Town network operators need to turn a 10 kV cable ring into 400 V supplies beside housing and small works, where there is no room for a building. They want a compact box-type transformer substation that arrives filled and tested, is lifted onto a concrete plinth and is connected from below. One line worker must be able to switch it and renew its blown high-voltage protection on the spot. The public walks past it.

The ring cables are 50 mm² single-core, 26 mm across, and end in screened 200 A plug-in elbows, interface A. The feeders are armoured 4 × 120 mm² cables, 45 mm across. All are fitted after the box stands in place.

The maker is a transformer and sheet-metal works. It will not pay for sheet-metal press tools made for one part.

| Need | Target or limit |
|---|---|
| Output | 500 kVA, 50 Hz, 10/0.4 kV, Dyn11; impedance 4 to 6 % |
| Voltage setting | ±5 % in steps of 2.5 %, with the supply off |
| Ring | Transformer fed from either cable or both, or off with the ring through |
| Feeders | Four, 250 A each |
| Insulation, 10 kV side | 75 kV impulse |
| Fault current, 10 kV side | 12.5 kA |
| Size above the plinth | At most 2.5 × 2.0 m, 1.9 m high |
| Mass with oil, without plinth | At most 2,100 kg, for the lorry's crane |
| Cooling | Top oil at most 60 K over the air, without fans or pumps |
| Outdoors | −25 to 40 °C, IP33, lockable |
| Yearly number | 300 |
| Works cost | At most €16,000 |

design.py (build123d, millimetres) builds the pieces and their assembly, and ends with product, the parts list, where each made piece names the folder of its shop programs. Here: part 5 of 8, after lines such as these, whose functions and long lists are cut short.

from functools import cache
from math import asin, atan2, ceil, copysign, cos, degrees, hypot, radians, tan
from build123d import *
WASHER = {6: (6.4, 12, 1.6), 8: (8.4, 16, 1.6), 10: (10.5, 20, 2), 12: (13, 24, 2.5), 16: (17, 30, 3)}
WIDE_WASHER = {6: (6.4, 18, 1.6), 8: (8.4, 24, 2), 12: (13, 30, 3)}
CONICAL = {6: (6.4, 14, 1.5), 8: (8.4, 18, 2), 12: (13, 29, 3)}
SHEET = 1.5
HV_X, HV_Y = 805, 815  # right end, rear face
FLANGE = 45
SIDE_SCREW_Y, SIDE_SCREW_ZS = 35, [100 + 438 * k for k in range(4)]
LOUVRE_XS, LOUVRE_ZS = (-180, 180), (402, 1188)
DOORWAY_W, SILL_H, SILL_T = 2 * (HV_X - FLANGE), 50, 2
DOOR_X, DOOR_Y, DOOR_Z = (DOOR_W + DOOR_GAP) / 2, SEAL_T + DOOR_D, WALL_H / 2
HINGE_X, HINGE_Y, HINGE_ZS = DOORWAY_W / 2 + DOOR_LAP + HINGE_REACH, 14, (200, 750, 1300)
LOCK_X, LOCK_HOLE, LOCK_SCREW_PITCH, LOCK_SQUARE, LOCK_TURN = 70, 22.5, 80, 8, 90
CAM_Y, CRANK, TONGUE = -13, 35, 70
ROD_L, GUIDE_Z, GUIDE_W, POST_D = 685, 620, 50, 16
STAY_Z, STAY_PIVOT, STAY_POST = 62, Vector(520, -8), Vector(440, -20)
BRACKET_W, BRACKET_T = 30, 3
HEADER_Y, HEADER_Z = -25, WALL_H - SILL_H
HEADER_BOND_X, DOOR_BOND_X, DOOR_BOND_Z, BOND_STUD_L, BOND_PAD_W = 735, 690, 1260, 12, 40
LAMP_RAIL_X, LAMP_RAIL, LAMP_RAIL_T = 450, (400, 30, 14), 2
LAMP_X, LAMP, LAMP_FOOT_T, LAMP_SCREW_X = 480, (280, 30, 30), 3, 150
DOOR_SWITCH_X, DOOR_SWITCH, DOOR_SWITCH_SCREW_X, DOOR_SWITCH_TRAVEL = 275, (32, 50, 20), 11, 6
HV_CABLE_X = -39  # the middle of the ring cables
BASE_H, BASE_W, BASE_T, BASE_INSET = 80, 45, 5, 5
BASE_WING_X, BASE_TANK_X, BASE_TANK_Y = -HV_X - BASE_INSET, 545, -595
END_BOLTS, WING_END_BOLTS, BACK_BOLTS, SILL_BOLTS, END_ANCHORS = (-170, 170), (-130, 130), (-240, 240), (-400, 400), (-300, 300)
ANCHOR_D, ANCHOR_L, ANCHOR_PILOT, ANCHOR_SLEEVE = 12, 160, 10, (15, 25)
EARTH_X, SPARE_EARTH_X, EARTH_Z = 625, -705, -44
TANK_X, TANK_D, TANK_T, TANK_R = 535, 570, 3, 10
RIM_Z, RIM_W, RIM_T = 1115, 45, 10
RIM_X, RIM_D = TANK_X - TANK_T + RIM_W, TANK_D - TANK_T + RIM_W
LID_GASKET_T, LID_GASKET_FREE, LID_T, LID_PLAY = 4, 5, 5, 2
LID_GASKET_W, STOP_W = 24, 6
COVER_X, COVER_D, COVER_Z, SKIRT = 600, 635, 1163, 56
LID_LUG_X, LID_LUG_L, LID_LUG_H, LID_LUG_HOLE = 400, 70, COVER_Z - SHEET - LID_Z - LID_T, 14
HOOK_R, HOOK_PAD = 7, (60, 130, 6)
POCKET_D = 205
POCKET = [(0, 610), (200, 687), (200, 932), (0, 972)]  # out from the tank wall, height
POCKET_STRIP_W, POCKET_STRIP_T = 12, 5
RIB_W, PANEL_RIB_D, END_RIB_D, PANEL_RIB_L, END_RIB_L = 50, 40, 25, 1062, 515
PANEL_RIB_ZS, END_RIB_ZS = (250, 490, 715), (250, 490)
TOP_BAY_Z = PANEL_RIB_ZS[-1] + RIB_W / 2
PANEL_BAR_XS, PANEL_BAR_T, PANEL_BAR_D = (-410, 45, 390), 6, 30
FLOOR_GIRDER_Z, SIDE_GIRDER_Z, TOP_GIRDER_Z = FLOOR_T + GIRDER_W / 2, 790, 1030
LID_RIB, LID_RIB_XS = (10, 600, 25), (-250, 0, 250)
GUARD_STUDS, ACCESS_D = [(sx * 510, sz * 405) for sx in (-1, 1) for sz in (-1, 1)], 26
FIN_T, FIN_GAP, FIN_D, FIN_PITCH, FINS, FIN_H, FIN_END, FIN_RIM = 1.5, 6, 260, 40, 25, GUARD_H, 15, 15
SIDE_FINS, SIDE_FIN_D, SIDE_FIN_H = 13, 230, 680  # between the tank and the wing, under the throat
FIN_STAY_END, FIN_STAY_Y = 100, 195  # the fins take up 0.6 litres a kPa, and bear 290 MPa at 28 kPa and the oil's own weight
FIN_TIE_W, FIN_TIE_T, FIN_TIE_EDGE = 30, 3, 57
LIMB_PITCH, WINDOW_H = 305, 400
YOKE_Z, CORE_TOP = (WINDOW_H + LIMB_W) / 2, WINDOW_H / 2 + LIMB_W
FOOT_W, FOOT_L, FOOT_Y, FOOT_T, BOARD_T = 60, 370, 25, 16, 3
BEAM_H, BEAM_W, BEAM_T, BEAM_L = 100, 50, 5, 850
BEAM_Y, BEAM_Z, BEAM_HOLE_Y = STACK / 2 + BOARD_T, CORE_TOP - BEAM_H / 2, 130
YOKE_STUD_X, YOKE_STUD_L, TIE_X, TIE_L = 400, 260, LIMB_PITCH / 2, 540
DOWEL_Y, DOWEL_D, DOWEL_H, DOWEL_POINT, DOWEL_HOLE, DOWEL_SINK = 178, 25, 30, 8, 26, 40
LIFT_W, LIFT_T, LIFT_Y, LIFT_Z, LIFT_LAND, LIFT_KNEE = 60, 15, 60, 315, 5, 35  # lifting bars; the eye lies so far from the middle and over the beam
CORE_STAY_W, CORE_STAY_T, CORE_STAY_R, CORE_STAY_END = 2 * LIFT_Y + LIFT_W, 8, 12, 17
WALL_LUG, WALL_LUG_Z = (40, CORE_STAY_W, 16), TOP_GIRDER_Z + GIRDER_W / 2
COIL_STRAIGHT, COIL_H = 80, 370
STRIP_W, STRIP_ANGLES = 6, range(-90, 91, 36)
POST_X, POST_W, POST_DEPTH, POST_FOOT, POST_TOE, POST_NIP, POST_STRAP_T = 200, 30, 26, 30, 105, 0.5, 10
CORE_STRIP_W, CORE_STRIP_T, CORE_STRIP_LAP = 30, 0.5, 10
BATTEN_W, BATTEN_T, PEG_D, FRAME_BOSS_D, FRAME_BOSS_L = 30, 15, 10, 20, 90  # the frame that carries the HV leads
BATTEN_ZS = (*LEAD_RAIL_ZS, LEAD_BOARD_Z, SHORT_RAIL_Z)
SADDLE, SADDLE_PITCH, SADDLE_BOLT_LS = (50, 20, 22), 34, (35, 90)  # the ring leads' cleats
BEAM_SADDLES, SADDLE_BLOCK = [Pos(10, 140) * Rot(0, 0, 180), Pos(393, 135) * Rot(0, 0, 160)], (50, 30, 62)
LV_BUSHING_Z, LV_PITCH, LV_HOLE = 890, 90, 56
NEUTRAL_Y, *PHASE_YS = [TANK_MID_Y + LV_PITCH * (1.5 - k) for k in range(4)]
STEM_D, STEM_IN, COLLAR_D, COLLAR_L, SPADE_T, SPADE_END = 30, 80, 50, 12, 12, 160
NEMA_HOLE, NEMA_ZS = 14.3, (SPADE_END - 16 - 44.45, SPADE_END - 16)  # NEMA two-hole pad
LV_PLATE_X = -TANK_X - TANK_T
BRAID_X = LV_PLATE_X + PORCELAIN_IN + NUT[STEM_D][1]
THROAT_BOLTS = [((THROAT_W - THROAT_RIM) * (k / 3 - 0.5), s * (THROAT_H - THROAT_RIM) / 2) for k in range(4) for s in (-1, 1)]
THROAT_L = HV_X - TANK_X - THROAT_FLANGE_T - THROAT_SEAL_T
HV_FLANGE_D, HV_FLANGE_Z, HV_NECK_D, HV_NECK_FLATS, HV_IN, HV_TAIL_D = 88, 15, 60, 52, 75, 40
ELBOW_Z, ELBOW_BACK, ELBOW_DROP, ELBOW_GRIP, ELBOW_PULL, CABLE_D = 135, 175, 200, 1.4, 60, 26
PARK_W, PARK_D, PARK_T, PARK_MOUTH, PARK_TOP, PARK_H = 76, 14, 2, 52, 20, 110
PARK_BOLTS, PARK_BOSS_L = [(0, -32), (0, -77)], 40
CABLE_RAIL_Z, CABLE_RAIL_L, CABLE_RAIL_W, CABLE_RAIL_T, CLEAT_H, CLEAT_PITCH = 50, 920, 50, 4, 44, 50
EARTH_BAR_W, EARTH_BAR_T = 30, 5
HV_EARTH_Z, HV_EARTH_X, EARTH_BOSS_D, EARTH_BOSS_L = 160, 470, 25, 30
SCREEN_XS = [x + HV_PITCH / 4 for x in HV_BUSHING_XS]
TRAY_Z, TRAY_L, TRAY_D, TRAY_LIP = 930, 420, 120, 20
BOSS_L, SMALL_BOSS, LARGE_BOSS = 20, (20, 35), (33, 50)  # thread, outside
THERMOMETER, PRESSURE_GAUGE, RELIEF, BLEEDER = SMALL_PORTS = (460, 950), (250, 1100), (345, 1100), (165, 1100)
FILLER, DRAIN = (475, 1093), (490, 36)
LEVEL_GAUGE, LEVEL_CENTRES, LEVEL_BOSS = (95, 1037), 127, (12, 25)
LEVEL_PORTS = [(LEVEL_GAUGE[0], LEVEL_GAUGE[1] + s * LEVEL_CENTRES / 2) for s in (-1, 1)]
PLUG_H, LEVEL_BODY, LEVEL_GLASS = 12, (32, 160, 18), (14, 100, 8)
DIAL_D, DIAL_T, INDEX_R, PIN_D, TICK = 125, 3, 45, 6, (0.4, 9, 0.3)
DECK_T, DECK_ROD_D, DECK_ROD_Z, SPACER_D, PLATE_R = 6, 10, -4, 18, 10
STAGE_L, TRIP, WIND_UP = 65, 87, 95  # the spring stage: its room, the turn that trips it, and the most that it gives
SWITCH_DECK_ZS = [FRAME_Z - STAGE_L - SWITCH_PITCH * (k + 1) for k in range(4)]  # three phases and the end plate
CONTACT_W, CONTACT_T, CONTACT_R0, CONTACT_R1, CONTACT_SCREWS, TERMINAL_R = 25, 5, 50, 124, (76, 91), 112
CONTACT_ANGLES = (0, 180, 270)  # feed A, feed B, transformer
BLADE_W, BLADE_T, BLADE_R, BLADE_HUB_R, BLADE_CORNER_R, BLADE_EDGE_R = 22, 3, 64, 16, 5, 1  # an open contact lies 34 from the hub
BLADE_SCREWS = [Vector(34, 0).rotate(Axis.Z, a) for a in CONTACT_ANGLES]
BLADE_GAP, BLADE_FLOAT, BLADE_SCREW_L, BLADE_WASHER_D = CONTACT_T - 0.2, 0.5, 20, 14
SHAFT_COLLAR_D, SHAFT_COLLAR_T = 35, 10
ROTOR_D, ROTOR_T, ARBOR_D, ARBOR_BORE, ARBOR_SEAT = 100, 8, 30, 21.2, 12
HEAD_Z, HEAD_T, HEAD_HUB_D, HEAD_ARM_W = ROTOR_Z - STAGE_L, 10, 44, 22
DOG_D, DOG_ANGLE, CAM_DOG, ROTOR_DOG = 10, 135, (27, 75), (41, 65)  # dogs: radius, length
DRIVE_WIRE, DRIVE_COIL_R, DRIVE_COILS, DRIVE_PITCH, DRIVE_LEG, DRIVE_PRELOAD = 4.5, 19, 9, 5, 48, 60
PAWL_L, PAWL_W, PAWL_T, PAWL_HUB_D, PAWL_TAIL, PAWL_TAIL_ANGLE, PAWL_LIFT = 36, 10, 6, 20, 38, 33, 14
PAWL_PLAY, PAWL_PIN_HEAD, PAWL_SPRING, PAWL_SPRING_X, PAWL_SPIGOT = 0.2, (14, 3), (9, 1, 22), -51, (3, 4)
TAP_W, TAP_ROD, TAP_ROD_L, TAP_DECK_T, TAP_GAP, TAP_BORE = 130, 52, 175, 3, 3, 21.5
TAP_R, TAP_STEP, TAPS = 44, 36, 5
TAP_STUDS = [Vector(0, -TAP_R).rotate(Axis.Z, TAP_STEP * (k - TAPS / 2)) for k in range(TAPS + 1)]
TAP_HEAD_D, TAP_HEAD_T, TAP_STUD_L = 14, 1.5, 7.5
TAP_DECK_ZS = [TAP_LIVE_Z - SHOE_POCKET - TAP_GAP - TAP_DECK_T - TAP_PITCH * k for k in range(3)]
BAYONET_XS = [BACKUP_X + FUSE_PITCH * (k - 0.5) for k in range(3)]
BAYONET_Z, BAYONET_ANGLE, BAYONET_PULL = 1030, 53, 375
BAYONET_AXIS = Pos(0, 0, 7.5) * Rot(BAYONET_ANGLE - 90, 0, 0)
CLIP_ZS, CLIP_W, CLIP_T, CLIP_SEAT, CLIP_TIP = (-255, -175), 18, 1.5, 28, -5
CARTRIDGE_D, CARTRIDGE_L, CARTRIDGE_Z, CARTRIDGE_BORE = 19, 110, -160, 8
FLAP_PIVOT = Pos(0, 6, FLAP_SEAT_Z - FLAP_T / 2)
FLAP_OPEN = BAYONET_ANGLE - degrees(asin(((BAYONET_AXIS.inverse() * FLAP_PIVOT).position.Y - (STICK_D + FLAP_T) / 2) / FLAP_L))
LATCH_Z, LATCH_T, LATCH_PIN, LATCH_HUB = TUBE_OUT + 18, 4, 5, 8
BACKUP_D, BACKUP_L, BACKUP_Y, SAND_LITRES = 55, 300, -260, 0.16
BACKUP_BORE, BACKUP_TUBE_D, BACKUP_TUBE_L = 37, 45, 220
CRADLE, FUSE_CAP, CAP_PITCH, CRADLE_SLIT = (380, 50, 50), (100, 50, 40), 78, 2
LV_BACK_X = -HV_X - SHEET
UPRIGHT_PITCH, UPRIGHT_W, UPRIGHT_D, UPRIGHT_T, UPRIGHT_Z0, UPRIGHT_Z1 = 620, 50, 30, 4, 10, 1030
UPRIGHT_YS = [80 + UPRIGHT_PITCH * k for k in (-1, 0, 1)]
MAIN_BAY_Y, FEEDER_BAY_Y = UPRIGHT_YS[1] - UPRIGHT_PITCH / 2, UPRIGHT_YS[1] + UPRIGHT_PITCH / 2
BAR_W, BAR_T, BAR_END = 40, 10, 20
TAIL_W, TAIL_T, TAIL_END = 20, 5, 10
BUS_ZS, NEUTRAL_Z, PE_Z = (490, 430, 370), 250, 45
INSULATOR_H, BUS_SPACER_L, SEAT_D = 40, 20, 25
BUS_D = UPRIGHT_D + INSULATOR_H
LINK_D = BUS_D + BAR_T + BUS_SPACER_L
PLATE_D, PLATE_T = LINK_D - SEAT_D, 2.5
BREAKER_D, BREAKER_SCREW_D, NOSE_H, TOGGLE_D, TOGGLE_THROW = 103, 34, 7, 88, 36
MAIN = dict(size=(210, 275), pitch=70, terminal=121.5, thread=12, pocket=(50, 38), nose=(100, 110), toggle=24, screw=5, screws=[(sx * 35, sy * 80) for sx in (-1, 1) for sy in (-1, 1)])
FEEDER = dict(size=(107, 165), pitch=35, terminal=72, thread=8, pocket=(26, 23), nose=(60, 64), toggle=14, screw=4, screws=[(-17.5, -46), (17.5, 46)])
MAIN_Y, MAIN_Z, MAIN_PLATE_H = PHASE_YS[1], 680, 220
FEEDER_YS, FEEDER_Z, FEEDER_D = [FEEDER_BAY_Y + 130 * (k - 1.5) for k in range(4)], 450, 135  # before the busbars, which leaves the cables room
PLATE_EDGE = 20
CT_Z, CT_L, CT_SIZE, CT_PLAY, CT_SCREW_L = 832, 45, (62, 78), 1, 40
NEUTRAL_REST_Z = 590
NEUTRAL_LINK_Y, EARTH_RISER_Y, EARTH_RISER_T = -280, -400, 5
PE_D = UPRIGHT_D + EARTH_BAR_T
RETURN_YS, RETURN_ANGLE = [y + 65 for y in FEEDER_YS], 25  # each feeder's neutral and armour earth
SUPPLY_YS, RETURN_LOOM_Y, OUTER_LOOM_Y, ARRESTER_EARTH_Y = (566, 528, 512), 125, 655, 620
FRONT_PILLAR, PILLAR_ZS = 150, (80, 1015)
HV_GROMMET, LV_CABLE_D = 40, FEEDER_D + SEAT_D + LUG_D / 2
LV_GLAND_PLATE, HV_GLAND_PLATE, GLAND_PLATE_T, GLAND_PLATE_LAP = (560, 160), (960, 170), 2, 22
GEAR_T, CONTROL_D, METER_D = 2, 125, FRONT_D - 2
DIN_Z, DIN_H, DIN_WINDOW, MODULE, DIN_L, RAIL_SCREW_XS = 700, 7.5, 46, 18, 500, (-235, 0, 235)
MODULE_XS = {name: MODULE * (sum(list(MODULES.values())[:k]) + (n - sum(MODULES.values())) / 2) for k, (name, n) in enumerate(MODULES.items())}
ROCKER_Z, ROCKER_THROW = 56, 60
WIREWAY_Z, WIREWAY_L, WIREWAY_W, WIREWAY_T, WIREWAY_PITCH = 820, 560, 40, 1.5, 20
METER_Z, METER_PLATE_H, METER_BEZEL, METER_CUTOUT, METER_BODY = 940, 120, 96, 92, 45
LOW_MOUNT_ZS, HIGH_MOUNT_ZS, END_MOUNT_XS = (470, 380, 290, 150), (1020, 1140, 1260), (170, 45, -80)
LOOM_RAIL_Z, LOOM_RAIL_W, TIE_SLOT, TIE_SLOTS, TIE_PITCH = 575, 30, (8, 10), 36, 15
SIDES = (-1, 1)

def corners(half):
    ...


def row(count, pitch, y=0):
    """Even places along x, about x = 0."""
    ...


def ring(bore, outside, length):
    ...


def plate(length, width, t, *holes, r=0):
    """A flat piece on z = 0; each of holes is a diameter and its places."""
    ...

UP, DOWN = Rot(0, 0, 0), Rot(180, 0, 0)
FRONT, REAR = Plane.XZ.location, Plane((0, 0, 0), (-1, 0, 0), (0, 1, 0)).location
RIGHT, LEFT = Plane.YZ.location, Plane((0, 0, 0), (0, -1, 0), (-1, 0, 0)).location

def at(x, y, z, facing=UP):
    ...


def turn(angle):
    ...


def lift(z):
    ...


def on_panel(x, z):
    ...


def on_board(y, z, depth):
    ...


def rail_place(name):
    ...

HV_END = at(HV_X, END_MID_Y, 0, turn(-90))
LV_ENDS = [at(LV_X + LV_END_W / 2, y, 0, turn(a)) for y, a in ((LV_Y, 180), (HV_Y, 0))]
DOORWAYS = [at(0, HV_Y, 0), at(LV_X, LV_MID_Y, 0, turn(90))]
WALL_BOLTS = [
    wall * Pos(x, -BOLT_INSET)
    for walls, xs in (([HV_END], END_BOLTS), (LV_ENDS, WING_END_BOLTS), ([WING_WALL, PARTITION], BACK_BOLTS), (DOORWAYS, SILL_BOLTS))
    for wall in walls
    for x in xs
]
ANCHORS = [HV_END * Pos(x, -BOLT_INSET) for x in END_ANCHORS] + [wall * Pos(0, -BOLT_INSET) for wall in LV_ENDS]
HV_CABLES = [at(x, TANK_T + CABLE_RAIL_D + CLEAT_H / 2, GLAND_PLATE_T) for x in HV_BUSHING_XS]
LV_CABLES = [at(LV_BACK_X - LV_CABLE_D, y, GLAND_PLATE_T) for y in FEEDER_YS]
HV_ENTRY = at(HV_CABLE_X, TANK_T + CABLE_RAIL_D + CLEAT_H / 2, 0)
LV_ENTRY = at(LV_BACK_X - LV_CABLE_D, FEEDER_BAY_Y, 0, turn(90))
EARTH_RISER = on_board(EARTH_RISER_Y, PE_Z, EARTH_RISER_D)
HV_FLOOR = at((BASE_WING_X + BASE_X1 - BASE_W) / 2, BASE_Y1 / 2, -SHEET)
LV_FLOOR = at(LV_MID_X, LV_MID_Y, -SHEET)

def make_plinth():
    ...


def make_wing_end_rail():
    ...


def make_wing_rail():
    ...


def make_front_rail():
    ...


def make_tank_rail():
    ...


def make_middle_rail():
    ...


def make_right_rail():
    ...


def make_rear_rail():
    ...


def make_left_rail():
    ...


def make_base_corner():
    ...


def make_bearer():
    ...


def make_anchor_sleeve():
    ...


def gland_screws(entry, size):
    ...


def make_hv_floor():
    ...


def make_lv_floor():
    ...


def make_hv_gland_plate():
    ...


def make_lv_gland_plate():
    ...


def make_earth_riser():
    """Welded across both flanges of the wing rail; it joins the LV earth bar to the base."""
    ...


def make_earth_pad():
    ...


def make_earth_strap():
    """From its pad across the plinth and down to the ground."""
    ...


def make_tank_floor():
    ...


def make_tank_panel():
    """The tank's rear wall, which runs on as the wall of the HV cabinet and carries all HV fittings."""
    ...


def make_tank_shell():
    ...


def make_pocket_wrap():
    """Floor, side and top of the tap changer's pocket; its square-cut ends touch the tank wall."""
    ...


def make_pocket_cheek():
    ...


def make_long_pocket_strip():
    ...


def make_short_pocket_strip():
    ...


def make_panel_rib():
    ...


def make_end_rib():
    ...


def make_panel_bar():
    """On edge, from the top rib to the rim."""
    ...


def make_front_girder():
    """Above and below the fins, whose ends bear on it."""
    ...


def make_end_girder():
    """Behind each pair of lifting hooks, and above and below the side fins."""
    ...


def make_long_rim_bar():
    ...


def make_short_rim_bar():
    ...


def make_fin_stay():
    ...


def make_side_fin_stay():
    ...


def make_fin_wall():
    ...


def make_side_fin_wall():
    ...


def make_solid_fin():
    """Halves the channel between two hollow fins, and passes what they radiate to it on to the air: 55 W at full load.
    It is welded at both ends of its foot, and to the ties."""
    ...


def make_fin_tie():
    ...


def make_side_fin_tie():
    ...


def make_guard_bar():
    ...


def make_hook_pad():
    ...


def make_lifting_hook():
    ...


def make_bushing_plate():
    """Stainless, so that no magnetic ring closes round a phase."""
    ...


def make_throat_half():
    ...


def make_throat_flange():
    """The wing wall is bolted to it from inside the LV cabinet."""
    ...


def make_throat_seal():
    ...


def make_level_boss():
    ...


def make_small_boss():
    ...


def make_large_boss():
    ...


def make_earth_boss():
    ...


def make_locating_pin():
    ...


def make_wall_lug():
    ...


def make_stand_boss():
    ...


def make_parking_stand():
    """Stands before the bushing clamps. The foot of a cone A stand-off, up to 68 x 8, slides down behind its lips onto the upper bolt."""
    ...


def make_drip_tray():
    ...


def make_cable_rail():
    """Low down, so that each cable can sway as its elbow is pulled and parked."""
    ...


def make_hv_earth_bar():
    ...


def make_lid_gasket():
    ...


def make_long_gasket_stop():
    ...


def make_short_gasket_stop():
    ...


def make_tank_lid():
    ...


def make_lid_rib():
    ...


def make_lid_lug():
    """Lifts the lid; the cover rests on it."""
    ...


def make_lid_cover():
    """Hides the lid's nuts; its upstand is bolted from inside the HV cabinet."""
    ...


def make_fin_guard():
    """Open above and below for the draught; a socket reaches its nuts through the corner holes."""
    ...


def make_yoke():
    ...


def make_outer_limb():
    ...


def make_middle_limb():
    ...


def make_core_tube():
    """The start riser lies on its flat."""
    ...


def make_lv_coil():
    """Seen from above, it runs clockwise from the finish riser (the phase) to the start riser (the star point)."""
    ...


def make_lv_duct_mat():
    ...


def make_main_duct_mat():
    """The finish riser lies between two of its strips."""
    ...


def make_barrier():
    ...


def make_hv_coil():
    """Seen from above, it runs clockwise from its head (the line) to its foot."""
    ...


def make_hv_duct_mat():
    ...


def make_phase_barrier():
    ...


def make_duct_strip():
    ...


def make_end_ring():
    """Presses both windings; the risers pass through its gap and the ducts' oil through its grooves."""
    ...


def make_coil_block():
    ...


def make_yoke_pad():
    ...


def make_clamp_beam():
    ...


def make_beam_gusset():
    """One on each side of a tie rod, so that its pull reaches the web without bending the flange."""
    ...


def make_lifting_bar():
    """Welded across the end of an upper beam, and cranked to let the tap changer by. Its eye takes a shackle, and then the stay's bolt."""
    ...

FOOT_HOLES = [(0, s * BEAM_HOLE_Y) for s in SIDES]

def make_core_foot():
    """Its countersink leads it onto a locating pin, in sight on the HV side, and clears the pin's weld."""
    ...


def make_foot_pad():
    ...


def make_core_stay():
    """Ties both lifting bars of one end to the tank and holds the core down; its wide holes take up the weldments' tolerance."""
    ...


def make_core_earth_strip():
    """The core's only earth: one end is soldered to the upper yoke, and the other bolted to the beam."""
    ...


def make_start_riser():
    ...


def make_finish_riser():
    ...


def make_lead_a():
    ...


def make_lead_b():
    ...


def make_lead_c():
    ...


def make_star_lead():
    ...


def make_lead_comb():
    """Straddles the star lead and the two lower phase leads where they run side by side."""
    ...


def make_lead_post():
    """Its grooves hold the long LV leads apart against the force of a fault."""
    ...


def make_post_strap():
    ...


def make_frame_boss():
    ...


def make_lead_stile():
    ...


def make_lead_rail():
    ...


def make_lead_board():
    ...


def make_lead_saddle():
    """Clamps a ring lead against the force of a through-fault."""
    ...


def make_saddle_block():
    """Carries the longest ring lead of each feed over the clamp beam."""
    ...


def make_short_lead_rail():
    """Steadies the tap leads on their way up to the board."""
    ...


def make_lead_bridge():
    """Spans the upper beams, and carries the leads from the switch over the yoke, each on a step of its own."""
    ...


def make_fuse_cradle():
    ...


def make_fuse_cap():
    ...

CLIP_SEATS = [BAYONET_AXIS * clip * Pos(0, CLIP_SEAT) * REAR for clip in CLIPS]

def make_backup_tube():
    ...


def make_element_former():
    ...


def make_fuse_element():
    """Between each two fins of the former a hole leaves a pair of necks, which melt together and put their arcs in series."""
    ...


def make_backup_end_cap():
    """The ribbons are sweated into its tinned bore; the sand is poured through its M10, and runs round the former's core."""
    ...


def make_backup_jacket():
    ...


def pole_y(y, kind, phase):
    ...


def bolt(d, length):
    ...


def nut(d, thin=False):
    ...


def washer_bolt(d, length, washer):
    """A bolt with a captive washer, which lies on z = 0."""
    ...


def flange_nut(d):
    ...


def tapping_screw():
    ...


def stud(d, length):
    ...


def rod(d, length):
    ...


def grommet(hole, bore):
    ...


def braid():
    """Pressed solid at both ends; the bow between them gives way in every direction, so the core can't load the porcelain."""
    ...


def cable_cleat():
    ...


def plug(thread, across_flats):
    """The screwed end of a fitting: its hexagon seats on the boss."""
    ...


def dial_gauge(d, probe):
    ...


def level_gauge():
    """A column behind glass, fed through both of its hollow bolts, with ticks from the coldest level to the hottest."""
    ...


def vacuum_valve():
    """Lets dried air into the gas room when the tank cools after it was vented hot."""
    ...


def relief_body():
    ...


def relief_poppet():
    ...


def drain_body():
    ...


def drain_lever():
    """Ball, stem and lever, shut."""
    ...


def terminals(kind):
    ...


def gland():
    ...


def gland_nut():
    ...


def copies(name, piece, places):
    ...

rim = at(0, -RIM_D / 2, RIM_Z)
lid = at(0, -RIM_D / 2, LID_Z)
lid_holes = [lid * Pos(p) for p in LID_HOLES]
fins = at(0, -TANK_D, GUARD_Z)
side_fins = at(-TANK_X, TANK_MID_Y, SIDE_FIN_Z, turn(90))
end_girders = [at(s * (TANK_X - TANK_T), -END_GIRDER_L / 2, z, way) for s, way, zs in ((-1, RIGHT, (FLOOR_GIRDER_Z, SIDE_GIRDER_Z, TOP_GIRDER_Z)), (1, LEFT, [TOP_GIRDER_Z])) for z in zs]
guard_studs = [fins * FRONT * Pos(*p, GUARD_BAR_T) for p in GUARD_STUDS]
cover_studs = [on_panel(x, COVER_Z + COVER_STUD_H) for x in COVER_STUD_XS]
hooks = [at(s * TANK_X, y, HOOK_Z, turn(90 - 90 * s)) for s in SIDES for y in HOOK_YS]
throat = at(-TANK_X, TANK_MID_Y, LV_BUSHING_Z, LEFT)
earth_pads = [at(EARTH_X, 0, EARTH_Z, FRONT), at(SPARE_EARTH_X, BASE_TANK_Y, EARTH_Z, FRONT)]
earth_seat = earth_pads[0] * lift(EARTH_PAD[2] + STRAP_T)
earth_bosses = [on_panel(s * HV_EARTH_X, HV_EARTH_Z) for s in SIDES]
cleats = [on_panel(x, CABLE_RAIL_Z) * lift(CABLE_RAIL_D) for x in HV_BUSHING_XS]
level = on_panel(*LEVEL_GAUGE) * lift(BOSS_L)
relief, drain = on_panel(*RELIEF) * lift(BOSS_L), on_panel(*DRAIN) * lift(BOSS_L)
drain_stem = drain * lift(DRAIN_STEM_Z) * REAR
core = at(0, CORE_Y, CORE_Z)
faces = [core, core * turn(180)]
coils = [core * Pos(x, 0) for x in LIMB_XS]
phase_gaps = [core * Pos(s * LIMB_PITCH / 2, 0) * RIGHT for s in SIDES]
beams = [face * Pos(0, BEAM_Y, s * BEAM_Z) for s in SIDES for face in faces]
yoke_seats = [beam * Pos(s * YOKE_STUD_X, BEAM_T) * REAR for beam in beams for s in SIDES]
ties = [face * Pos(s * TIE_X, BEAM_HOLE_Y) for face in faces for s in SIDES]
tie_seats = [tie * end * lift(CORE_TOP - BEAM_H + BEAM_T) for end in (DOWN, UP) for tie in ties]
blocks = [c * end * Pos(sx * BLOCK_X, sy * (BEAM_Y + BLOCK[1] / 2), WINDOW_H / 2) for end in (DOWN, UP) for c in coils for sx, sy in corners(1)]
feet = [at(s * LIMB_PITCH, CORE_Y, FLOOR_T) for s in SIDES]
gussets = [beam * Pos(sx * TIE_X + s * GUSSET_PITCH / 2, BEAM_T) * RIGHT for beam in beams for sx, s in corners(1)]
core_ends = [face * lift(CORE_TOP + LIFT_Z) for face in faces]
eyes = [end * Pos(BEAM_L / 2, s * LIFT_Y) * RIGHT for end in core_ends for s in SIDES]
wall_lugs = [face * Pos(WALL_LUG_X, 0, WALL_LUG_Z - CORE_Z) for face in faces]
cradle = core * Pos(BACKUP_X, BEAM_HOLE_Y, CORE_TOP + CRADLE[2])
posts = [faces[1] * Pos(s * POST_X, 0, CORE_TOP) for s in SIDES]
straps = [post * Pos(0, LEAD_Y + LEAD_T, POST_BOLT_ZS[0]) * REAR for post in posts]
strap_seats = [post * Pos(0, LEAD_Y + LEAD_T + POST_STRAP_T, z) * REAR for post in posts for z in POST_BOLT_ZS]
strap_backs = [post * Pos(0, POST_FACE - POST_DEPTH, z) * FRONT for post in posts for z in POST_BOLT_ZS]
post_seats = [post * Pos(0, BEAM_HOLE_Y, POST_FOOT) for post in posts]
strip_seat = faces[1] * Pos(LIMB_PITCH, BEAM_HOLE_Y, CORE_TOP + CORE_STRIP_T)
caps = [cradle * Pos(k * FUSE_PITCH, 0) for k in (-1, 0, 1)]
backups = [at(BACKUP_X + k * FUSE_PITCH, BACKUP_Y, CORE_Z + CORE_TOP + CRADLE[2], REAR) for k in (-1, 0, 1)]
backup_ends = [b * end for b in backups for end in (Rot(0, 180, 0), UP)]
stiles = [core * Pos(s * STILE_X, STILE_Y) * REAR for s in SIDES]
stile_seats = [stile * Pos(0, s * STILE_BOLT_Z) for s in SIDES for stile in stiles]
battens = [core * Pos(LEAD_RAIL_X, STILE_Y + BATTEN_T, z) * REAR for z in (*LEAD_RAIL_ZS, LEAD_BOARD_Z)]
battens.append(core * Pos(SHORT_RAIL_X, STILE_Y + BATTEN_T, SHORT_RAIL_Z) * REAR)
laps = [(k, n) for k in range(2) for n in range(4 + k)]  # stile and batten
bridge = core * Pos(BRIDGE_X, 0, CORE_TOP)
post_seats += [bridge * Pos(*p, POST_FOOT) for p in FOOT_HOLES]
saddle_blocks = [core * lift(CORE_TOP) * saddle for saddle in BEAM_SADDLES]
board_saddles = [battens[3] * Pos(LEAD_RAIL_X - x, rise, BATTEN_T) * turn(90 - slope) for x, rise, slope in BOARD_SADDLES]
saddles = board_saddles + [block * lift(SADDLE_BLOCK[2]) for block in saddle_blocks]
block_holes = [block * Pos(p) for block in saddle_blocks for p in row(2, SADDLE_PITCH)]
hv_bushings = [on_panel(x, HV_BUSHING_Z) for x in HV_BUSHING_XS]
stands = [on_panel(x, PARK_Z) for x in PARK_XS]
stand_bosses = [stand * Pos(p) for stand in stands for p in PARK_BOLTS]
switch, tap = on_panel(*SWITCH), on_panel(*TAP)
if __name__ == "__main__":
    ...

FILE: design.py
    switch_decks = [switch * lift(z) for z in SWITCH_DECK_ZS]
    poles = [d * lift(DECK_T) for d in switch_decks[:3]]
    contacts = [p * turn(a) for p in poles for a in CONTACT_ANGLES]
    collars = [p * lift(z) for p in poles for z in (CONTACT_T + BLADE_T + BLADE_FLOAT, -BLADE_T - BLADE_FLOAT - SHAFT_COLLAR_T)]
    blade_screws = [p * Pos(screw) for p in poles for screw in BLADE_SCREWS]
    head = switch * lift(HEAD_Z) * turn(DOG_ANGLE)
    pawls = [head * lift(PAWL_T / 2) * side for side in (UP, DOWN)]
    pawl_seats = [pawl * Pos(PAWL_SPRING_X, PAWL_SPRING[2] / 2) * FRONT for pawl in pawls]
    drive_spring = head * lift((PAWL_T + STAGE_L - ROTOR_T) / 2)
    spring_tips = [drive_spring * Pos(DRIVE_LEG, s * (DOG_D + DRIVE_WIRE) / 2, s * DRIVE_COILS * DRIVE_PITCH / 2) for s in SIDES]
    tap_decks = [tap * lift(z) for z in TAP_DECK_ZS]
    tap_studs = [d * Pos(p) for d in tap_decks for p in TAP_STUDS]
    shoes = [d * Pos(0, -TAP_R, TAP_DECK_T + TAP_HEAD_T) for d in tap_decks]
    index = tap * Pos(0, INDEX_R)
    bayonets = [on_panel(x, BAYONET_Z) for x in BAYONET_XS]
    tubes = [b * BAYONET_AXIS for b in bayonets]
    cartridges = [t * lift(CARTRIDGE_Z - CARTRIDGE_L / 2) for t in tubes]
    latches = [t * lift(LATCH_Z) * RIGHT for t in tubes]
    flaps = [b * FLAP_PIVOT * RIGHT * turn(FLAP_OPEN) for b in bayonets]
    inserts = [b * seat for b in bayonets for seat in CLIP_SEATS]
    rod_seats = [b * lift(-HV_IN) * Rot(0, 180, 0) for b in hv_bushings]
    contact_seats = [c * Pos(TERMINAL_R, 0, CONTACT_T) * turn(-90) for c in contacts]
    backup_seats = [end * lift(BACKUP_L / 2) for end in backup_ends]
    clip_seats = [seat * lift(CLIP_T) for seat in inserts]
    screen_seats = [on_panel(x, HV_EARTH_Z) * lift(EARTH_BOSS_L + EARTH_BAR_T) for x in SCREEN_XS]
    terminal_seats = backup_seats + clip_seats

    # Cabinets and doors: HV before LV, plain door before lock door
    side_screws = [at(x, SIDE_SCREW_Y, z, way) for x, way in ((HV_X, RIGHT), (LV_BACK_X, LEFT)) for z in SIDE_SCREW_ZS]
    flanges = [SHEET] * (len(WALL_BOLTS) - 2 * len(SILL_BOLTS)) + [SILL_T] * 2 * len(SILL_BOLTS)
    vents = [HV_END * Pos(x, 0) for x in LOUVRE_XS] + LV_ENDS
    leaves = [(d, s) for d in DOORWAYS for s in SIDES]
    hinges = [d * Pos(s * HINGE_X, HINGE_Y) for d, s in leaves]
    doublers = [d * Pos(s * (DOORWAY_W / 2 + FLANGE - SHEET), -SHEET, HINGE_ZS[0]) * Rot(0, 90 + 90 * s, 0) for d, s in leaves]
    locks = [d * Pos(LOCK_X, DOOR_Y, DOOR_Z) * REAR for d in DOORWAYS]
    cams = [d * Pos(LOCK_X, CAM_Y, DOOR_Z) * FRONT for d in DOORWAYS]
    cranks = [c * turn(90 * s) * Pos(CRANK, 0) for c in cams for s in SIDES]
    guides = [c * Pos(GUIDE_Z - CRANK, 0) for c in cranks]
    stay_pivots = [d * Pos(s * STAY_PIVOT.X, STAY_PIVOT.Y, STAY_Z) for d, s in leaves]
    stay_posts = [d * Pos(s * STAY_POST.X, STAY_POST.Y, STAY_Z) for d, s in leaves]
    stay_run = STAY_POST - STAY_PIVOT
    stays = [p * turn(degrees(atan2(stay_run.Y, s * stay_run.X))) for p, (_, s) in zip(stay_pivots, leaves)]
    header_bonds = [d * Pos(s * HEADER_BOND_X, HEADER_Y, HEADER_Z) * DOWN for d, s in leaves]
    door_bonds = [d * Pos(s * DOOR_BOND_X, DOOR_Y - SHEET - BRACKET_T, DOOR_BOND_Z) * FRONT for d, s in leaves]
    lamp_rail = DOORWAYS[1] * Pos(LAMP_RAIL_X, HEADER_Y, HEADER_Z) * Rot(0, 180, 0)
    lamp_seat, switch_seat = [lamp_rail * Pos(LAMP_RAIL_X - x, 0, LAMP_RAIL[2]) for x in (LAMP_X, DOOR_SWITCH_X)]
    switch_face = switch_seat * Pos(0, DOOR_SWITCH[1] / 2, DOOR_SWITCH[2] / 2) * REAR

    # LV switchboard
    board_y = UPRIGHT_YS[1]
    main = on_board(MAIN_Y, MAIN_Z, PLATE_D)
    feeders = [on_board(y, FEEDER_Z, FEEDER_D) for y in FEEDER_YS]
    toggles = [b * lift(TOGGLE_D) * Rot(-TOGGLE_THROW / 2, 0, 0) for b in (main, *feeders)]
    spades = [at(LV_PLATE_X, y, LV_BUSHING_Z + SPADE_T / 2) for y in (*PHASE_YS, NEUTRAL_Y)]
    spade_seats = [s * Pos(-z, 0, BAR_T) for s in spades for z in NEMA_ZS]
    transformers = [on_board(pole_y(MAIN_Y, MAIN, k), CT_Z + CT_L / 2, LINK_D + (BAR_T + CT_PLAY) / 2) for k in range(3)]
    insulators = [on_board(y, z, UPRIGHT_D) for z in (*BUS_ZS, NEUTRAL_Z) for y in UPRIGHT_YS]
    neutral_rest = on_board(NEUTRAL_Y, NEUTRAL_REST_Z, PLATE_D)
    main_taps = [on_board(pole_y(MAIN_Y, MAIN, k), z, LINK_D) for k, z in enumerate(BUS_ZS)] + [on_board(NEUTRAL_Y, NEUTRAL_Z, LINK_D)]
    main_backs = [t * lift(-BUS_SPACER_L - BAR_T) * DOWN for t in main_taps]
    feeder_taps = [[on_board(pole_y(y, FEEDER, k), z, LINK_D) for y in FEEDER_YS] for k, z in enumerate(BUS_ZS)]
    link_seats = [t * lift(TAIL_T) for phase in feeder_taps for t in phase]
    main_seats = [main * Pos(*p, SEAT_D + BAR_T) for p in terminals(MAIN)]
    feeder_seats = [f * Pos(*p, SEAT_D + TAIL_T) for p in terminals(FEEDER) for f in feeders]
    neutral_lugs = [on_board(y, NEUTRAL_Z, BUS_D + BAR_T) * turn(RETURN_ANGLE) for y in RETURN_YS]
    lugs = [[*(f * Pos(*p, SEAT_D) for p in terminals(FEEDER)[3:]), neutral] for f, neutral in zip(feeders, neutral_lugs)]
    neutral_link = on_board(NEUTRAL_LINK_Y, PE_Z, PE_D)
    earth_seats = [on_board(y, PE_Z, PE_D) for y in (*RETURN_YS, RETURN_LOOM_Y, ARRESTER_EARTH_Y)]
    return_seats = [on_board(y, NEUTRAL_Z, BUS_D + BAR_T + TAIL_T) for y in (*RETURN_YS, NEUTRAL_LINK_Y)]
    lug_seats = [*contact_seats, *screen_seats, *earth_seats, neutral_link * lift(EARTH_BAR_T)]
    lug_backs = [seat * lift(-t) * DOWN for seats, t in ((contact_seats, CONTACT_T), ([*screen_seats, *earth_seats, neutral_link], EARTH_BAR_T)) for seat in seats]
    riser_seats = [EARTH_RISER * lift(EARTH_RISER_T), on_board(EARTH_RISER_Y, PE_Z, UPRIGHT_D) * DOWN]
    supply_seats = [on_board(y, z, BUS_D + BAR_T) for y, z in zip(SUPPLY_YS, BUS_ZS)]
    supply_seats += [on_board(RETURN_LOOM_Y, NEUTRAL_Z, BUS_D + BAR_T)]
    din, duct = on_board(FEEDER_BAY_Y, DIN_Z, CONTROL_D), on_board(FEEDER_BAY_Y, WIREWAY_Z, CONTROL_D)
    devices = {name: din * Pos(x, 0, DIN_H) for name, x in MODULE_XS.items()}
    miniatures = ["Arrester breaker", "Control breaker", "Lamp breaker"]
    rockers = {name: devices[name] * lift(ROCKER_Z) * Rot(-ROCKER_THROW / 2, 0, 0) for name in miniatures}
    meters = [on_board(y, METER_Z, METER_D) for y in FEEDER_YS[::-1]]
    lamp_z = HEADER_Z - LAMP_RAIL[2] - LAMP[2] / 3
    loom_rail = on_board(FEEDER_BAY_Y, LOOM_RAIL_Z, 0)
    meter_cheek = at(LV_BACK_X - METER_D / 2, UPRIGHT_YS[2] - UPRIGHT_W / 2 - GEAR_T, METER_Z - PLATE_EDGE, FRONT)
    mounts = {  # by loom, with what each is stuck to
        "current": [
            ("Current transformer-1", transformers[0] * Pos(-CT_SIZE[0] / 2, -5) * Rot(0, -90, 0)),
            *[("Main plate-1", on_board(y, z, PLATE_D) * turn(angle)) for y, z, angle in ((NEUTRAL_Y, 760, 90), (-70, 675, 145), (20, 600, 115))],
        ],
        "return": [("Partition-1", on_board(RETURN_LOOM_Y + aside, z, 0) * turn(angle)) for z, (aside, angle) in zip(LOW_MOUNT_ZS, ((105, 35), (45, 35), (0, 10)))],
        "arrester": [("Partition-1", on_board(OUTER_LOOM_Y, z, 0)) for z in LOW_MOUNT_ZS],
        "lamp": [
            ("Meter plate-1", meter_cheek * turn(-45)),
            *[("Partition-1", on_board(OUTER_LOOM_Y, z, 0)) for z in HIGH_MOUNT_ZS],
            ("Partition-1", on_board(720, 1380, 0) * turn(50)),
            *[("LV end wall-2", LV_ENDS[1] * Pos(x, -SHEET, lamp_z) * FRONT * turn(90)) for x in END_MOUNT_XS],
        ],
    }
    mount_hosts, mount_places = zip(*[mount for loom in mounts.values() for mount in loom])
    front_pillars = [on_board(y, z, UPRIGHT_D) for y in UPRIGHT_YS for z in PILLAR_ZS]

    def raised(places, z, facing=UP):
        return [place * lift(z) * facing for place in places]

    assembly = Compound(children=[
        Pos(0, 0, 0) * make_plinth(),  # Plinth-1
        rail_place("wing end") * make_wing_end_rail(),  # Wing end rail-1
        rail_place("wing") * make_wing_rail(),  # Wing rail-1
        rail_place("front") * make_front_rail(),  # Front rail-1
        rail_place("tank") * make_tank_rail(),  # Tank rail-1
        rail_place("middle") * make_middle_rail(),  # Middle rail-1
        rail_place("right") * make_right_rail(),  # Right rail-1
        rail_place("rear") * make_rear_rail(),  # Rear rail-1
        rail_place("left") * make_left_rail(),  # Left rail-1
        at(BASE_TANK_X, BASE_TANK_Y, -BASE_H) * make_base_corner(),  # Base corner-1
        *copies("Bearer", make_bearer(), [at(s * LIMB_PITCH + BASE_W / 2, BASE_TANK_Y + BASE_W, -BASE_H, turn(90)) for s in SIDES]),  # Bearer
        *copies("Anchor sleeve", make_anchor_sleeve(), raised(ANCHORS, BASE_T - BASE_H)),  # Anchor sleeve
        HV_FLOOR * make_hv_floor(),  # HV floor-1
        LV_FLOOR * make_lv_floor(),  # LV floor-1
        HV_ENTRY * make_hv_gland_plate(),  # HV gland plate-1
        LV_ENTRY * make_lv_gland_plate(),  # LV gland plate-1
        *copies("Gland plate screw", tapping_screw(), raised(gland_screws(HV_ENTRY, HV_GLAND_PLATE) + gland_screws(LV_ENTRY, LV_GLAND_PLATE), GLAND_PLATE_T)),  # Gland plate screw
        *copies("HV grommet", grommet(HV_GROMMET, CABLE_D), HV_CABLES),  # HV grommet
        *copies("Gland", gland(), LV_CABLES),  # Gland
        *copies("Gland nut", gland_nut(), raised(LV_CABLES, -GLAND_PLATE_T, DOWN)),  # Gland nut
        EARTH_RISER * make_earth_riser(),  # Earth riser-1
        *copies("Earth pad", make_earth_pad(), earth_pads),  # Earth pad
        Pos(EARTH_X, 0, 0) * make_earth_strap(),  # Earth strap-1
        earth_seat * ring(*WASHER[12]),  # Strap washer-1
        earth_seat * lift(WASHER[12][2]) * bolt(12, 20),  # Strap bolt-1
        *copies("Anchor", washer_bolt(ANCHOR_D, ANCHOR_L, WIDE_WASHER[ANCHOR_D]), raised(ANCHORS, SHEET)),  # Anchor
        at(0, 0, 0) * make_tank_floor(),  # Tank floor-1
        at(0, 0, 0) * make_tank_panel(),  # Tank panel-1
        at(0, 0, 0) * make_tank_shell(),  # Tank shell-1
        at(TANK_X, 0, 0) * make_pocket_wrap(),  # Pocket wrap-1
        at(TANK_X, -POCKET_D, 0, FRONT) * make_pocket_cheek(),  # Pocket cheek-1
        at(TANK_X, -POCKET_D - TANK_T - POCKET_STRIP_W, 0, RIGHT) * make_long_pocket_strip(),  # Long pocket strip-1
        at(TANK_X + POCKET[1][0], 0, 0, FRONT) * make_short_pocket_strip(),  # Short pocket strip-1
        *copies("Panel rib", make_panel_rib(), [at(0, 0, z, FRONT) for z in PANEL_RIB_ZS]),  # Panel rib
        *copies("Panel bar", make_panel_bar(), [at(x, -PANEL_BAR_D / 2, TOP_BAY_Z) for x in PANEL_BAR_XS]),  # Panel bar
        *copies("End rib", make_end_rib(), [at(TANK_X - TANK_T, -PANEL_RIB_D - END_RIB_L / 2, z, LEFT) for z in END_RIB_ZS]),  # End rib
        *copies("End girder", make_end_girder(), end_girders),  # End girder
        *copies("Front girder", make_front_girder(), [at(0, TANK_T - TANK_D, z, REAR) for z in (FLOOR_GIRDER_Z, TOP_GIRDER_Z)]),  # Front girder
        *copies("Long rim bar", make_long_rim_bar(), [rim * Pos(0, s * (RIM_D - RIM_W) / 2) for s in SIDES]),  # Long rim bar
        *copies("Short rim bar", make_short_rim_bar(), [rim * Pos(s * (RIM_X - RIM_W / 2), 0) for s in SIDES]),  # Short rim bar
        *copies("Long gasket stop", make_long_gasket_stop(), [rim * Pos(0, s * ((RIM_D - STOP_W) / 2 - LID_PLAY), RIM_T) for s in SIDES]),  # Long gasket stop
        *copies("Short gasket stop", make_short_gasket_stop(), [rim * Pos(s * (RIM_X - STOP_W / 2 - LID_PLAY), 0, RIM_T) for s in SIDES]),  # Short gasket stop
        fins * turn(180) * make_fin_wall(),  # Fin wall-1
        *copies("Solid fin", make_solid_fin(), [fins * Pos(p) for p in row(FINS - 1, FIN_PITCH, -FIN_T)]),  # Solid fin
        *copies("Fin tie", make_fin_tie(), [fins * Pos(0, -FIN_T - FIN_D, s * (FIN_H / 2 - FIN_TIE_EDGE)) * FRONT for s in (-1, 0, 1)]),  # Fin tie
        side_fins * make_side_fin_wall(),  # Side fin wall-1
        *copies("Fin stay", make_fin_stay(), [fins * Pos(p) for p in row(FINS, FIN_PITCH, -FIN_STAY_Y)]),  # Fin stay
        *copies("Side fin stay", make_side_fin_stay(), [side_fins * Pos(p) for p in row(SIDE_FINS, FIN_PITCH, FIN_STAY_Y)]),  # Side fin stay
        *copies("Side fin tie", make_side_fin_tie(), [side_fins * Pos(0, FIN_T + SIDE_FIN_D, s * (SIDE_FIN_H / 2 - FIN_TIE_EDGE)) * REAR for s in SIDES]),  # Side fin tie
        *copies("Guard bar", make_guard_bar(), [fins * Pos(x, 0) * FRONT for x, _ in GUARD_STUDS[::2]]),  # Guard bar
        *copies("Hook pad", make_hook_pad(), raised(hooks, HOOK_PAD[1] / 2 - TANK_T, RIGHT)),  # Hook pad
        *copies("Lifting hook", make_lifting_hook(), [h * Pos(HOOK_PAD[2], 0) * FRONT for h in hooks]),  # Lifting hook
        throat * make_bushing_plate(),  # Bushing plate-1
        *copies("Throat half", make_throat_half(), [throat, throat * turn(180)]),  # Throat half
        throat * lift(THROAT_L) * make_throat_flange(),  # Throat flange-1
        throat * lift(HV_X - TANK_X) * DOWN * make_throat_seal(),  # Throat seal-1
        *copies("Throat bolt", washer_bolt(6, 16, WIDE_WASHER[6]), [throat * Pos(*p, HV_X - TANK_X + SHEET) for p in THROAT_BOLTS]),  # Throat bolt
        *copies("Small boss", make_small_boss(), [on_panel(*p) for p in SMALL_PORTS]),  # Small boss
        *copies("Large boss", make_large_boss(), [on_panel(*p) for p in (FILLER, DRAIN)]),  # Large boss
        *copies("Level boss", make_level_boss(), [on_panel(*p) for p in LEVEL_PORTS]),  # Level boss
        *copies("Earth boss", make_earth_boss(), earth_bosses),  # Earth boss
        *copies("Locating pin", make_locating_pin(), [foot * Pos(0, DOWEL_Y) for foot in feet]),  # Locating pin
        *copies("Wall lug", make_wall_lug(), wall_lugs),  # Wall lug
        *copies("Stand boss", make_stand_boss(), stand_bosses),  # Stand boss
        *copies("Parking stand", make_parking_stand(), raised(stands, PARK_BOSS_L)),  # Parking stand
        *copies("Stand bolt", bolt(8, 16), raised(stand_bosses, PARK_BOSS_L + PARK_T)),  # Stand bolt
        at(BAYONET_XS[1], TANK_T + TRAY_D / 2, TRAY_Z, DOWN) * make_drip_tray(),  # Drip tray-1
        on_panel(HV_CABLE_X, CABLE_RAIL_Z) * make_cable_rail(),  # Cable rail-1
        *copies("Cable cleat", cable_cleat(), cleats),  # Cable cleat
        *copies("Cleat bolt", bolt(8, 50), [c * Pos(s * CLEAT_PITCH / 2, 0, CLEAT_H) for c in cleats for s in SIDES]),  # Cleat bolt
        on_panel(0, HV_EARTH_Z) * lift(EARTH_BOSS_L) * make_hv_earth_bar(),  # HV earth bar-1
        *copies("HV earth bolt", bolt(8, 20), raised(earth_bosses, EARTH_BOSS_L + EARTH_BAR_T)),  # HV earth bolt
        on_panel(*THERMOMETER) * lift(BOSS_L) * dial_gauge(80, 120),  # Thermometer-1
        on_panel(*PRESSURE_GAUGE) * lift(BOSS_L) * dial_gauge(63, 16),  # Pressure gauge-1
        level * level_gauge(),  # Oil level gauge-1
        level * lift(LEVEL_BODY[2] - LEVEL_GLASS[2]) * plate(*LEVEL_GLASS),  # Oil level glass-1
        *copies("Level bolt", bolt(LEVEL_BOSS[0], 35), [on_panel(*p) * lift(BOSS_L + LEVEL_BODY[2]) for p in LEVEL_PORTS]),  # Level bolt
        on_panel(*FILLER) * lift(BOSS_L) * plug(LARGE_BOSS[0], 41),  # Filler plug-1
        relief * relief_body(),  # Relief valve-1
        relief * relief_poppet(),  # Relief poppet-1
        on_panel(*BLEEDER) * lift(BOSS_L) * vacuum_valve(),  # Vacuum valve-1
        drain * drain_body(),  # Drain valve-1
        drain_stem * drain_lever(),  # Drain lever-1
        *copies("Lid stud", stud(10, 25), raised(lid_holes, -LID_GASKET_T)),  # Lid stud
        lid * lift(-LID_GASKET_T) * make_lid_gasket(),  # Lid gasket-1
        lid * make_tank_lid(),  # Tank lid-1
        *copies("Lid lug", make_lid_lug(), [lid * Pos(s * LID_LUG_X, 0, LID_T) for s in SIDES]),  # Lid lug
        *copies("Lid rib", make_lid_rib(), [lid * Pos(x, 0, LID_T) for x in LID_RIB_XS]),  # Lid rib
        *copies("Lid nut", flange_nut(10), raised(lid_holes, LID_T)),  # Lid nut
        at(0, 0, COVER_Z) * make_lid_cover(),  # Lid cover-1
        *copies("Cover stud", stud(6, 16), raised(cover_studs, -TANK_T - SHEET)),  # Cover stud
        *copies("Cover nut", nut(6), cover_studs),  # Cover nut
        fins * make_fin_guard(),  # Fin guard-1
        *copies("Guard stud", stud(8, 12), guard_studs),  # Guard stud
        *copies("Guard nut", nut(8), raised(guard_studs, SHEET)),  # Guard nut
        *copies("Yoke", make_yoke(), [core * end * lift(-YOKE_Z) for end in (UP, DOWN)]),  # Yoke
        *copies("Outer limb", make_outer_limb(), [face * Pos(-LIMB_PITCH, 0) * Rot(0, 90, 0) for face in faces]),  # Outer limb
        core * Rot(0, 90, 0) * make_middle_limb(),  # Middle limb-1

        *copies("Core tube", make_core_tube(), coils),  # Core tube
        *copies("LV coil", make_lv_coil(), coils),  # LV coil
        *copies("LV duct mat", make_lv_duct_mat(), coils),  # LV duct mat
        *copies("Main duct mat", make_main_duct_mat(), coils),  # Main duct mat
        *copies("Barrier", make_barrier(), coils),  # Barrier
        *copies("HV coil", make_hv_coil(), coils),  # HV coil
        *copies("HV duct mat", make_hv_duct_mat(), coils),  # HV duct mat
        *copies("Phase barrier", make_phase_barrier(), raised(phase_gaps, -BOARD_T / 2)),  # Phase barrier
        *copies("Duct strip", make_duct_strip(), [gap * face * Pos(*p, BOARD_T / 2) for gap in phase_gaps for face in (DOWN, UP) for p in row(2, COIL_STRAIGHT - STRIP_W)]),  # Duct strip
        *copies("End ring", make_end_ring(), raised(coils, -WINDOW_H / 2) + raised(coils, WINDOW_H / 2, Rot(0, 180, 0))),  # End ring
        *copies("Coil block", make_coil_block(), blocks),  # Coil block
        *copies("Yoke pad", make_yoke_pad(), [beam * FRONT for beam in beams]),  # Yoke pad
        *copies("Clamp beam", make_clamp_beam(), beams),  # Clamp beam
        *copies("Beam gusset", make_beam_gusset(), gussets),  # Beam gusset
        *copies("Lifting bar", make_lifting_bar(), [face * Pos(s * (BEAM_L + LIFT_T) / 2, 0, CORE_TOP) * RIGHT for face in faces for s in SIDES]),  # Lifting bar
        *copies("Yoke stud", rod(16, YOKE_STUD_L), [core * Pos(sx * YOKE_STUD_X, YOKE_STUD_L / 2, sz * BEAM_Z) * REAR for sz, sx in corners(1)]),  # Yoke stud
        *copies("Yoke washer", ring(*WASHER[16]), yoke_seats),  # Yoke washer
        *copies("Yoke nut", nut(16), raised(yoke_seats, WASHER[16][2])),  # Yoke nut
        *copies("Tie rod", rod(12, TIE_L), raised(ties, TIE_L / 2)),  # Tie rod
        *copies("Tie washer", ring(*CONICAL[12]), tie_seats),  # Tie washer
        *copies("Tie nut", nut(12), raised(tie_seats, CONICAL[12][2])),  # Tie nut
        *copies("Core foot", make_core_foot(), feet),  # Core foot
        *copies("Foot pad", make_foot_pad(), raised(feet, FOOT_T)),  # Foot pad
        *copies("Foot bolt", bolt(12, 20), [foot * Pos(*p, FOOT_T + BOARD_T + BEAM_T) for foot in feet for p in FOOT_HOLES]),  # Foot bolt
        *copies("Core stay", make_core_stay(), [end * Pos(BEAM_L / 2 + LIFT_T, 0) for end in core_ends]),  # Core stay
        *copies("Core stay bolt", bolt(16, 45), raised(eyes, 0, DOWN)),  # Core stay bolt
        *copies("Core stay nut", flange_nut(16), raised(eyes, LIFT_T + CORE_STAY_T)),  # Core stay nut
        *copies("Wall lug bolt", washer_bolt(12, 25, WIDE_WASHER[12]), [lug * Pos(0, s * LIFT_Y, WALL_LUG[2] + CORE_STAY_T) for lug in wall_lugs for s in SIDES]),  # Wall lug bolt
        *copies("Start riser", make_start_riser(), raised(coils, COIL_H / 2)),  # Start riser
        *copies("Finish riser", make_finish_riser(), raised(coils, COIL_H / 2)),  # Finish riser
        at(0, 0, 0) * make_lead_a(),  # Lead A-1
        at(0, 0, 0) * make_lead_b(),  # Lead B-1
        at(0, 0, 0) * make_lead_c(),  # Lead C-1
        at(0, 0, 0) * make_star_lead(),  # Star lead-1
        *copies("Lead braid", braid(), [at(BRAID_X, y, LV_BUSHING_Z) for y in (*PHASE_YS, NEUTRAL_Y)]),  # Lead braid
        at(0, PHASE_YS[1] - LV_PITCH / 2, 0, FRONT) * make_lead_comb(),  # Lead comb-1
        *copies("Lead post", make_lead_post(), posts),  # Lead post
        *copies("Post strap", make_post_strap(), straps),  # Post strap
        *copies("Brace washer", ring(*WASHER[8]), strap_seats + strap_backs),  # Brace washer
        *copies("Brace bolt", bolt(8, 60), raised(strap_seats, WASHER[8][2])),  # Brace bolt
        *copies("Brace nut", nut(8), raised(strap_backs, WASHER[8][2])),  # Brace nut
        faces[1] * Pos(LIMB_PITCH, 0, CORE_TOP) * make_core_earth_strip(),  # Core earth strip-1
        *copies("Beam washer", ring(*WASHER[12]), [*post_seats, strip_seat]),  # Beam washer
        *copies("Post bolt", bolt(12, 55), raised(post_seats, WASHER[12][2])),  # Post bolt
        strip_seat * lift(WASHER[12][2]) * bolt(12, 25),  # Core earth bolt-1
        *copies("Beam nut", nut(12), raised(post_seats, -POST_FOOT - BEAM_T, DOWN) + raised([strip_seat], -CORE_STRIP_T - BEAM_T, DOWN)),  # Beam nut
        bridge * make_lead_bridge(),  # Lead bridge-1
        *copies("Frame boss", make_frame_boss(), raised(stile_seats, -FRAME_BOSS_L)),  # Frame boss
        *copies("Lead stile", make_lead_stile(), stiles),  # Lead stile
        *copies("Stile bolt", bolt(8, 30), raised(stile_seats, BATTEN_T)),  # Stile bolt
        *copies("Lead rail", make_lead_rail(), battens[:3]),  # Lead rail
        battens[3] * make_lead_board(),  # Lead board-1
        battens[4] * make_short_lead_rail(),  # Short lead rail-1
        *copies("Batten dowel", Cylinder(PEG_D / 2, 2 * BATTEN_T), [stiles[k] * Pos(0, BATTEN_ZS[n], BATTEN_T) for k, n in laps]),  # Batten dowel
        *copies("Saddle block", make_saddle_block(), saddle_blocks),  # Saddle block
        *copies("Lead saddle", make_lead_saddle(), saddles),  # Lead saddle
        *copies("Saddle bolt", bolt(6, SADDLE_BOLT_LS[0]), [saddle * Pos(*p, SADDLE[2]) for saddle in board_saddles for p in row(2, SADDLE_PITCH)]),  # Saddle bolt
        *copies("Block bolt", bolt(6, SADDLE_BOLT_LS[1]), raised(block_holes, SADDLE_BLOCK[2] + SADDLE[2])),  # Block bolt
        cradle * DOWN * make_fuse_cradle(),  # Fuse cradle-1
        *copies("Fuse cap", make_fuse_cap(), caps),  # Fuse cap
        *copies("Cap bolt", bolt(8, 60), [cap * Pos(s * CAP_PITCH / 2, 0, FUSE_CAP[2]) for cap in caps for s in SIDES]),  # Cap bolt
        *copies("Element former", make_element_former(), backups),  # Element former
        *copies("Fuse element", make_fuse_element(), [b * turn(a) for b in backups for a in (0, 180)]),  # Fuse element
        *copies("Backup tube", make_backup_tube(), raised(backups, -BACKUP_TUBE_L / 2)),  # Backup tube
        *copies("Backup end cap", make_backup_end_cap(), raised(backup_ends, BACKUP_TUBE_L / 2)),  # Backup end cap
        *copies("Backup jacket", make_backup_jacket(), backups),  # Backup jacket
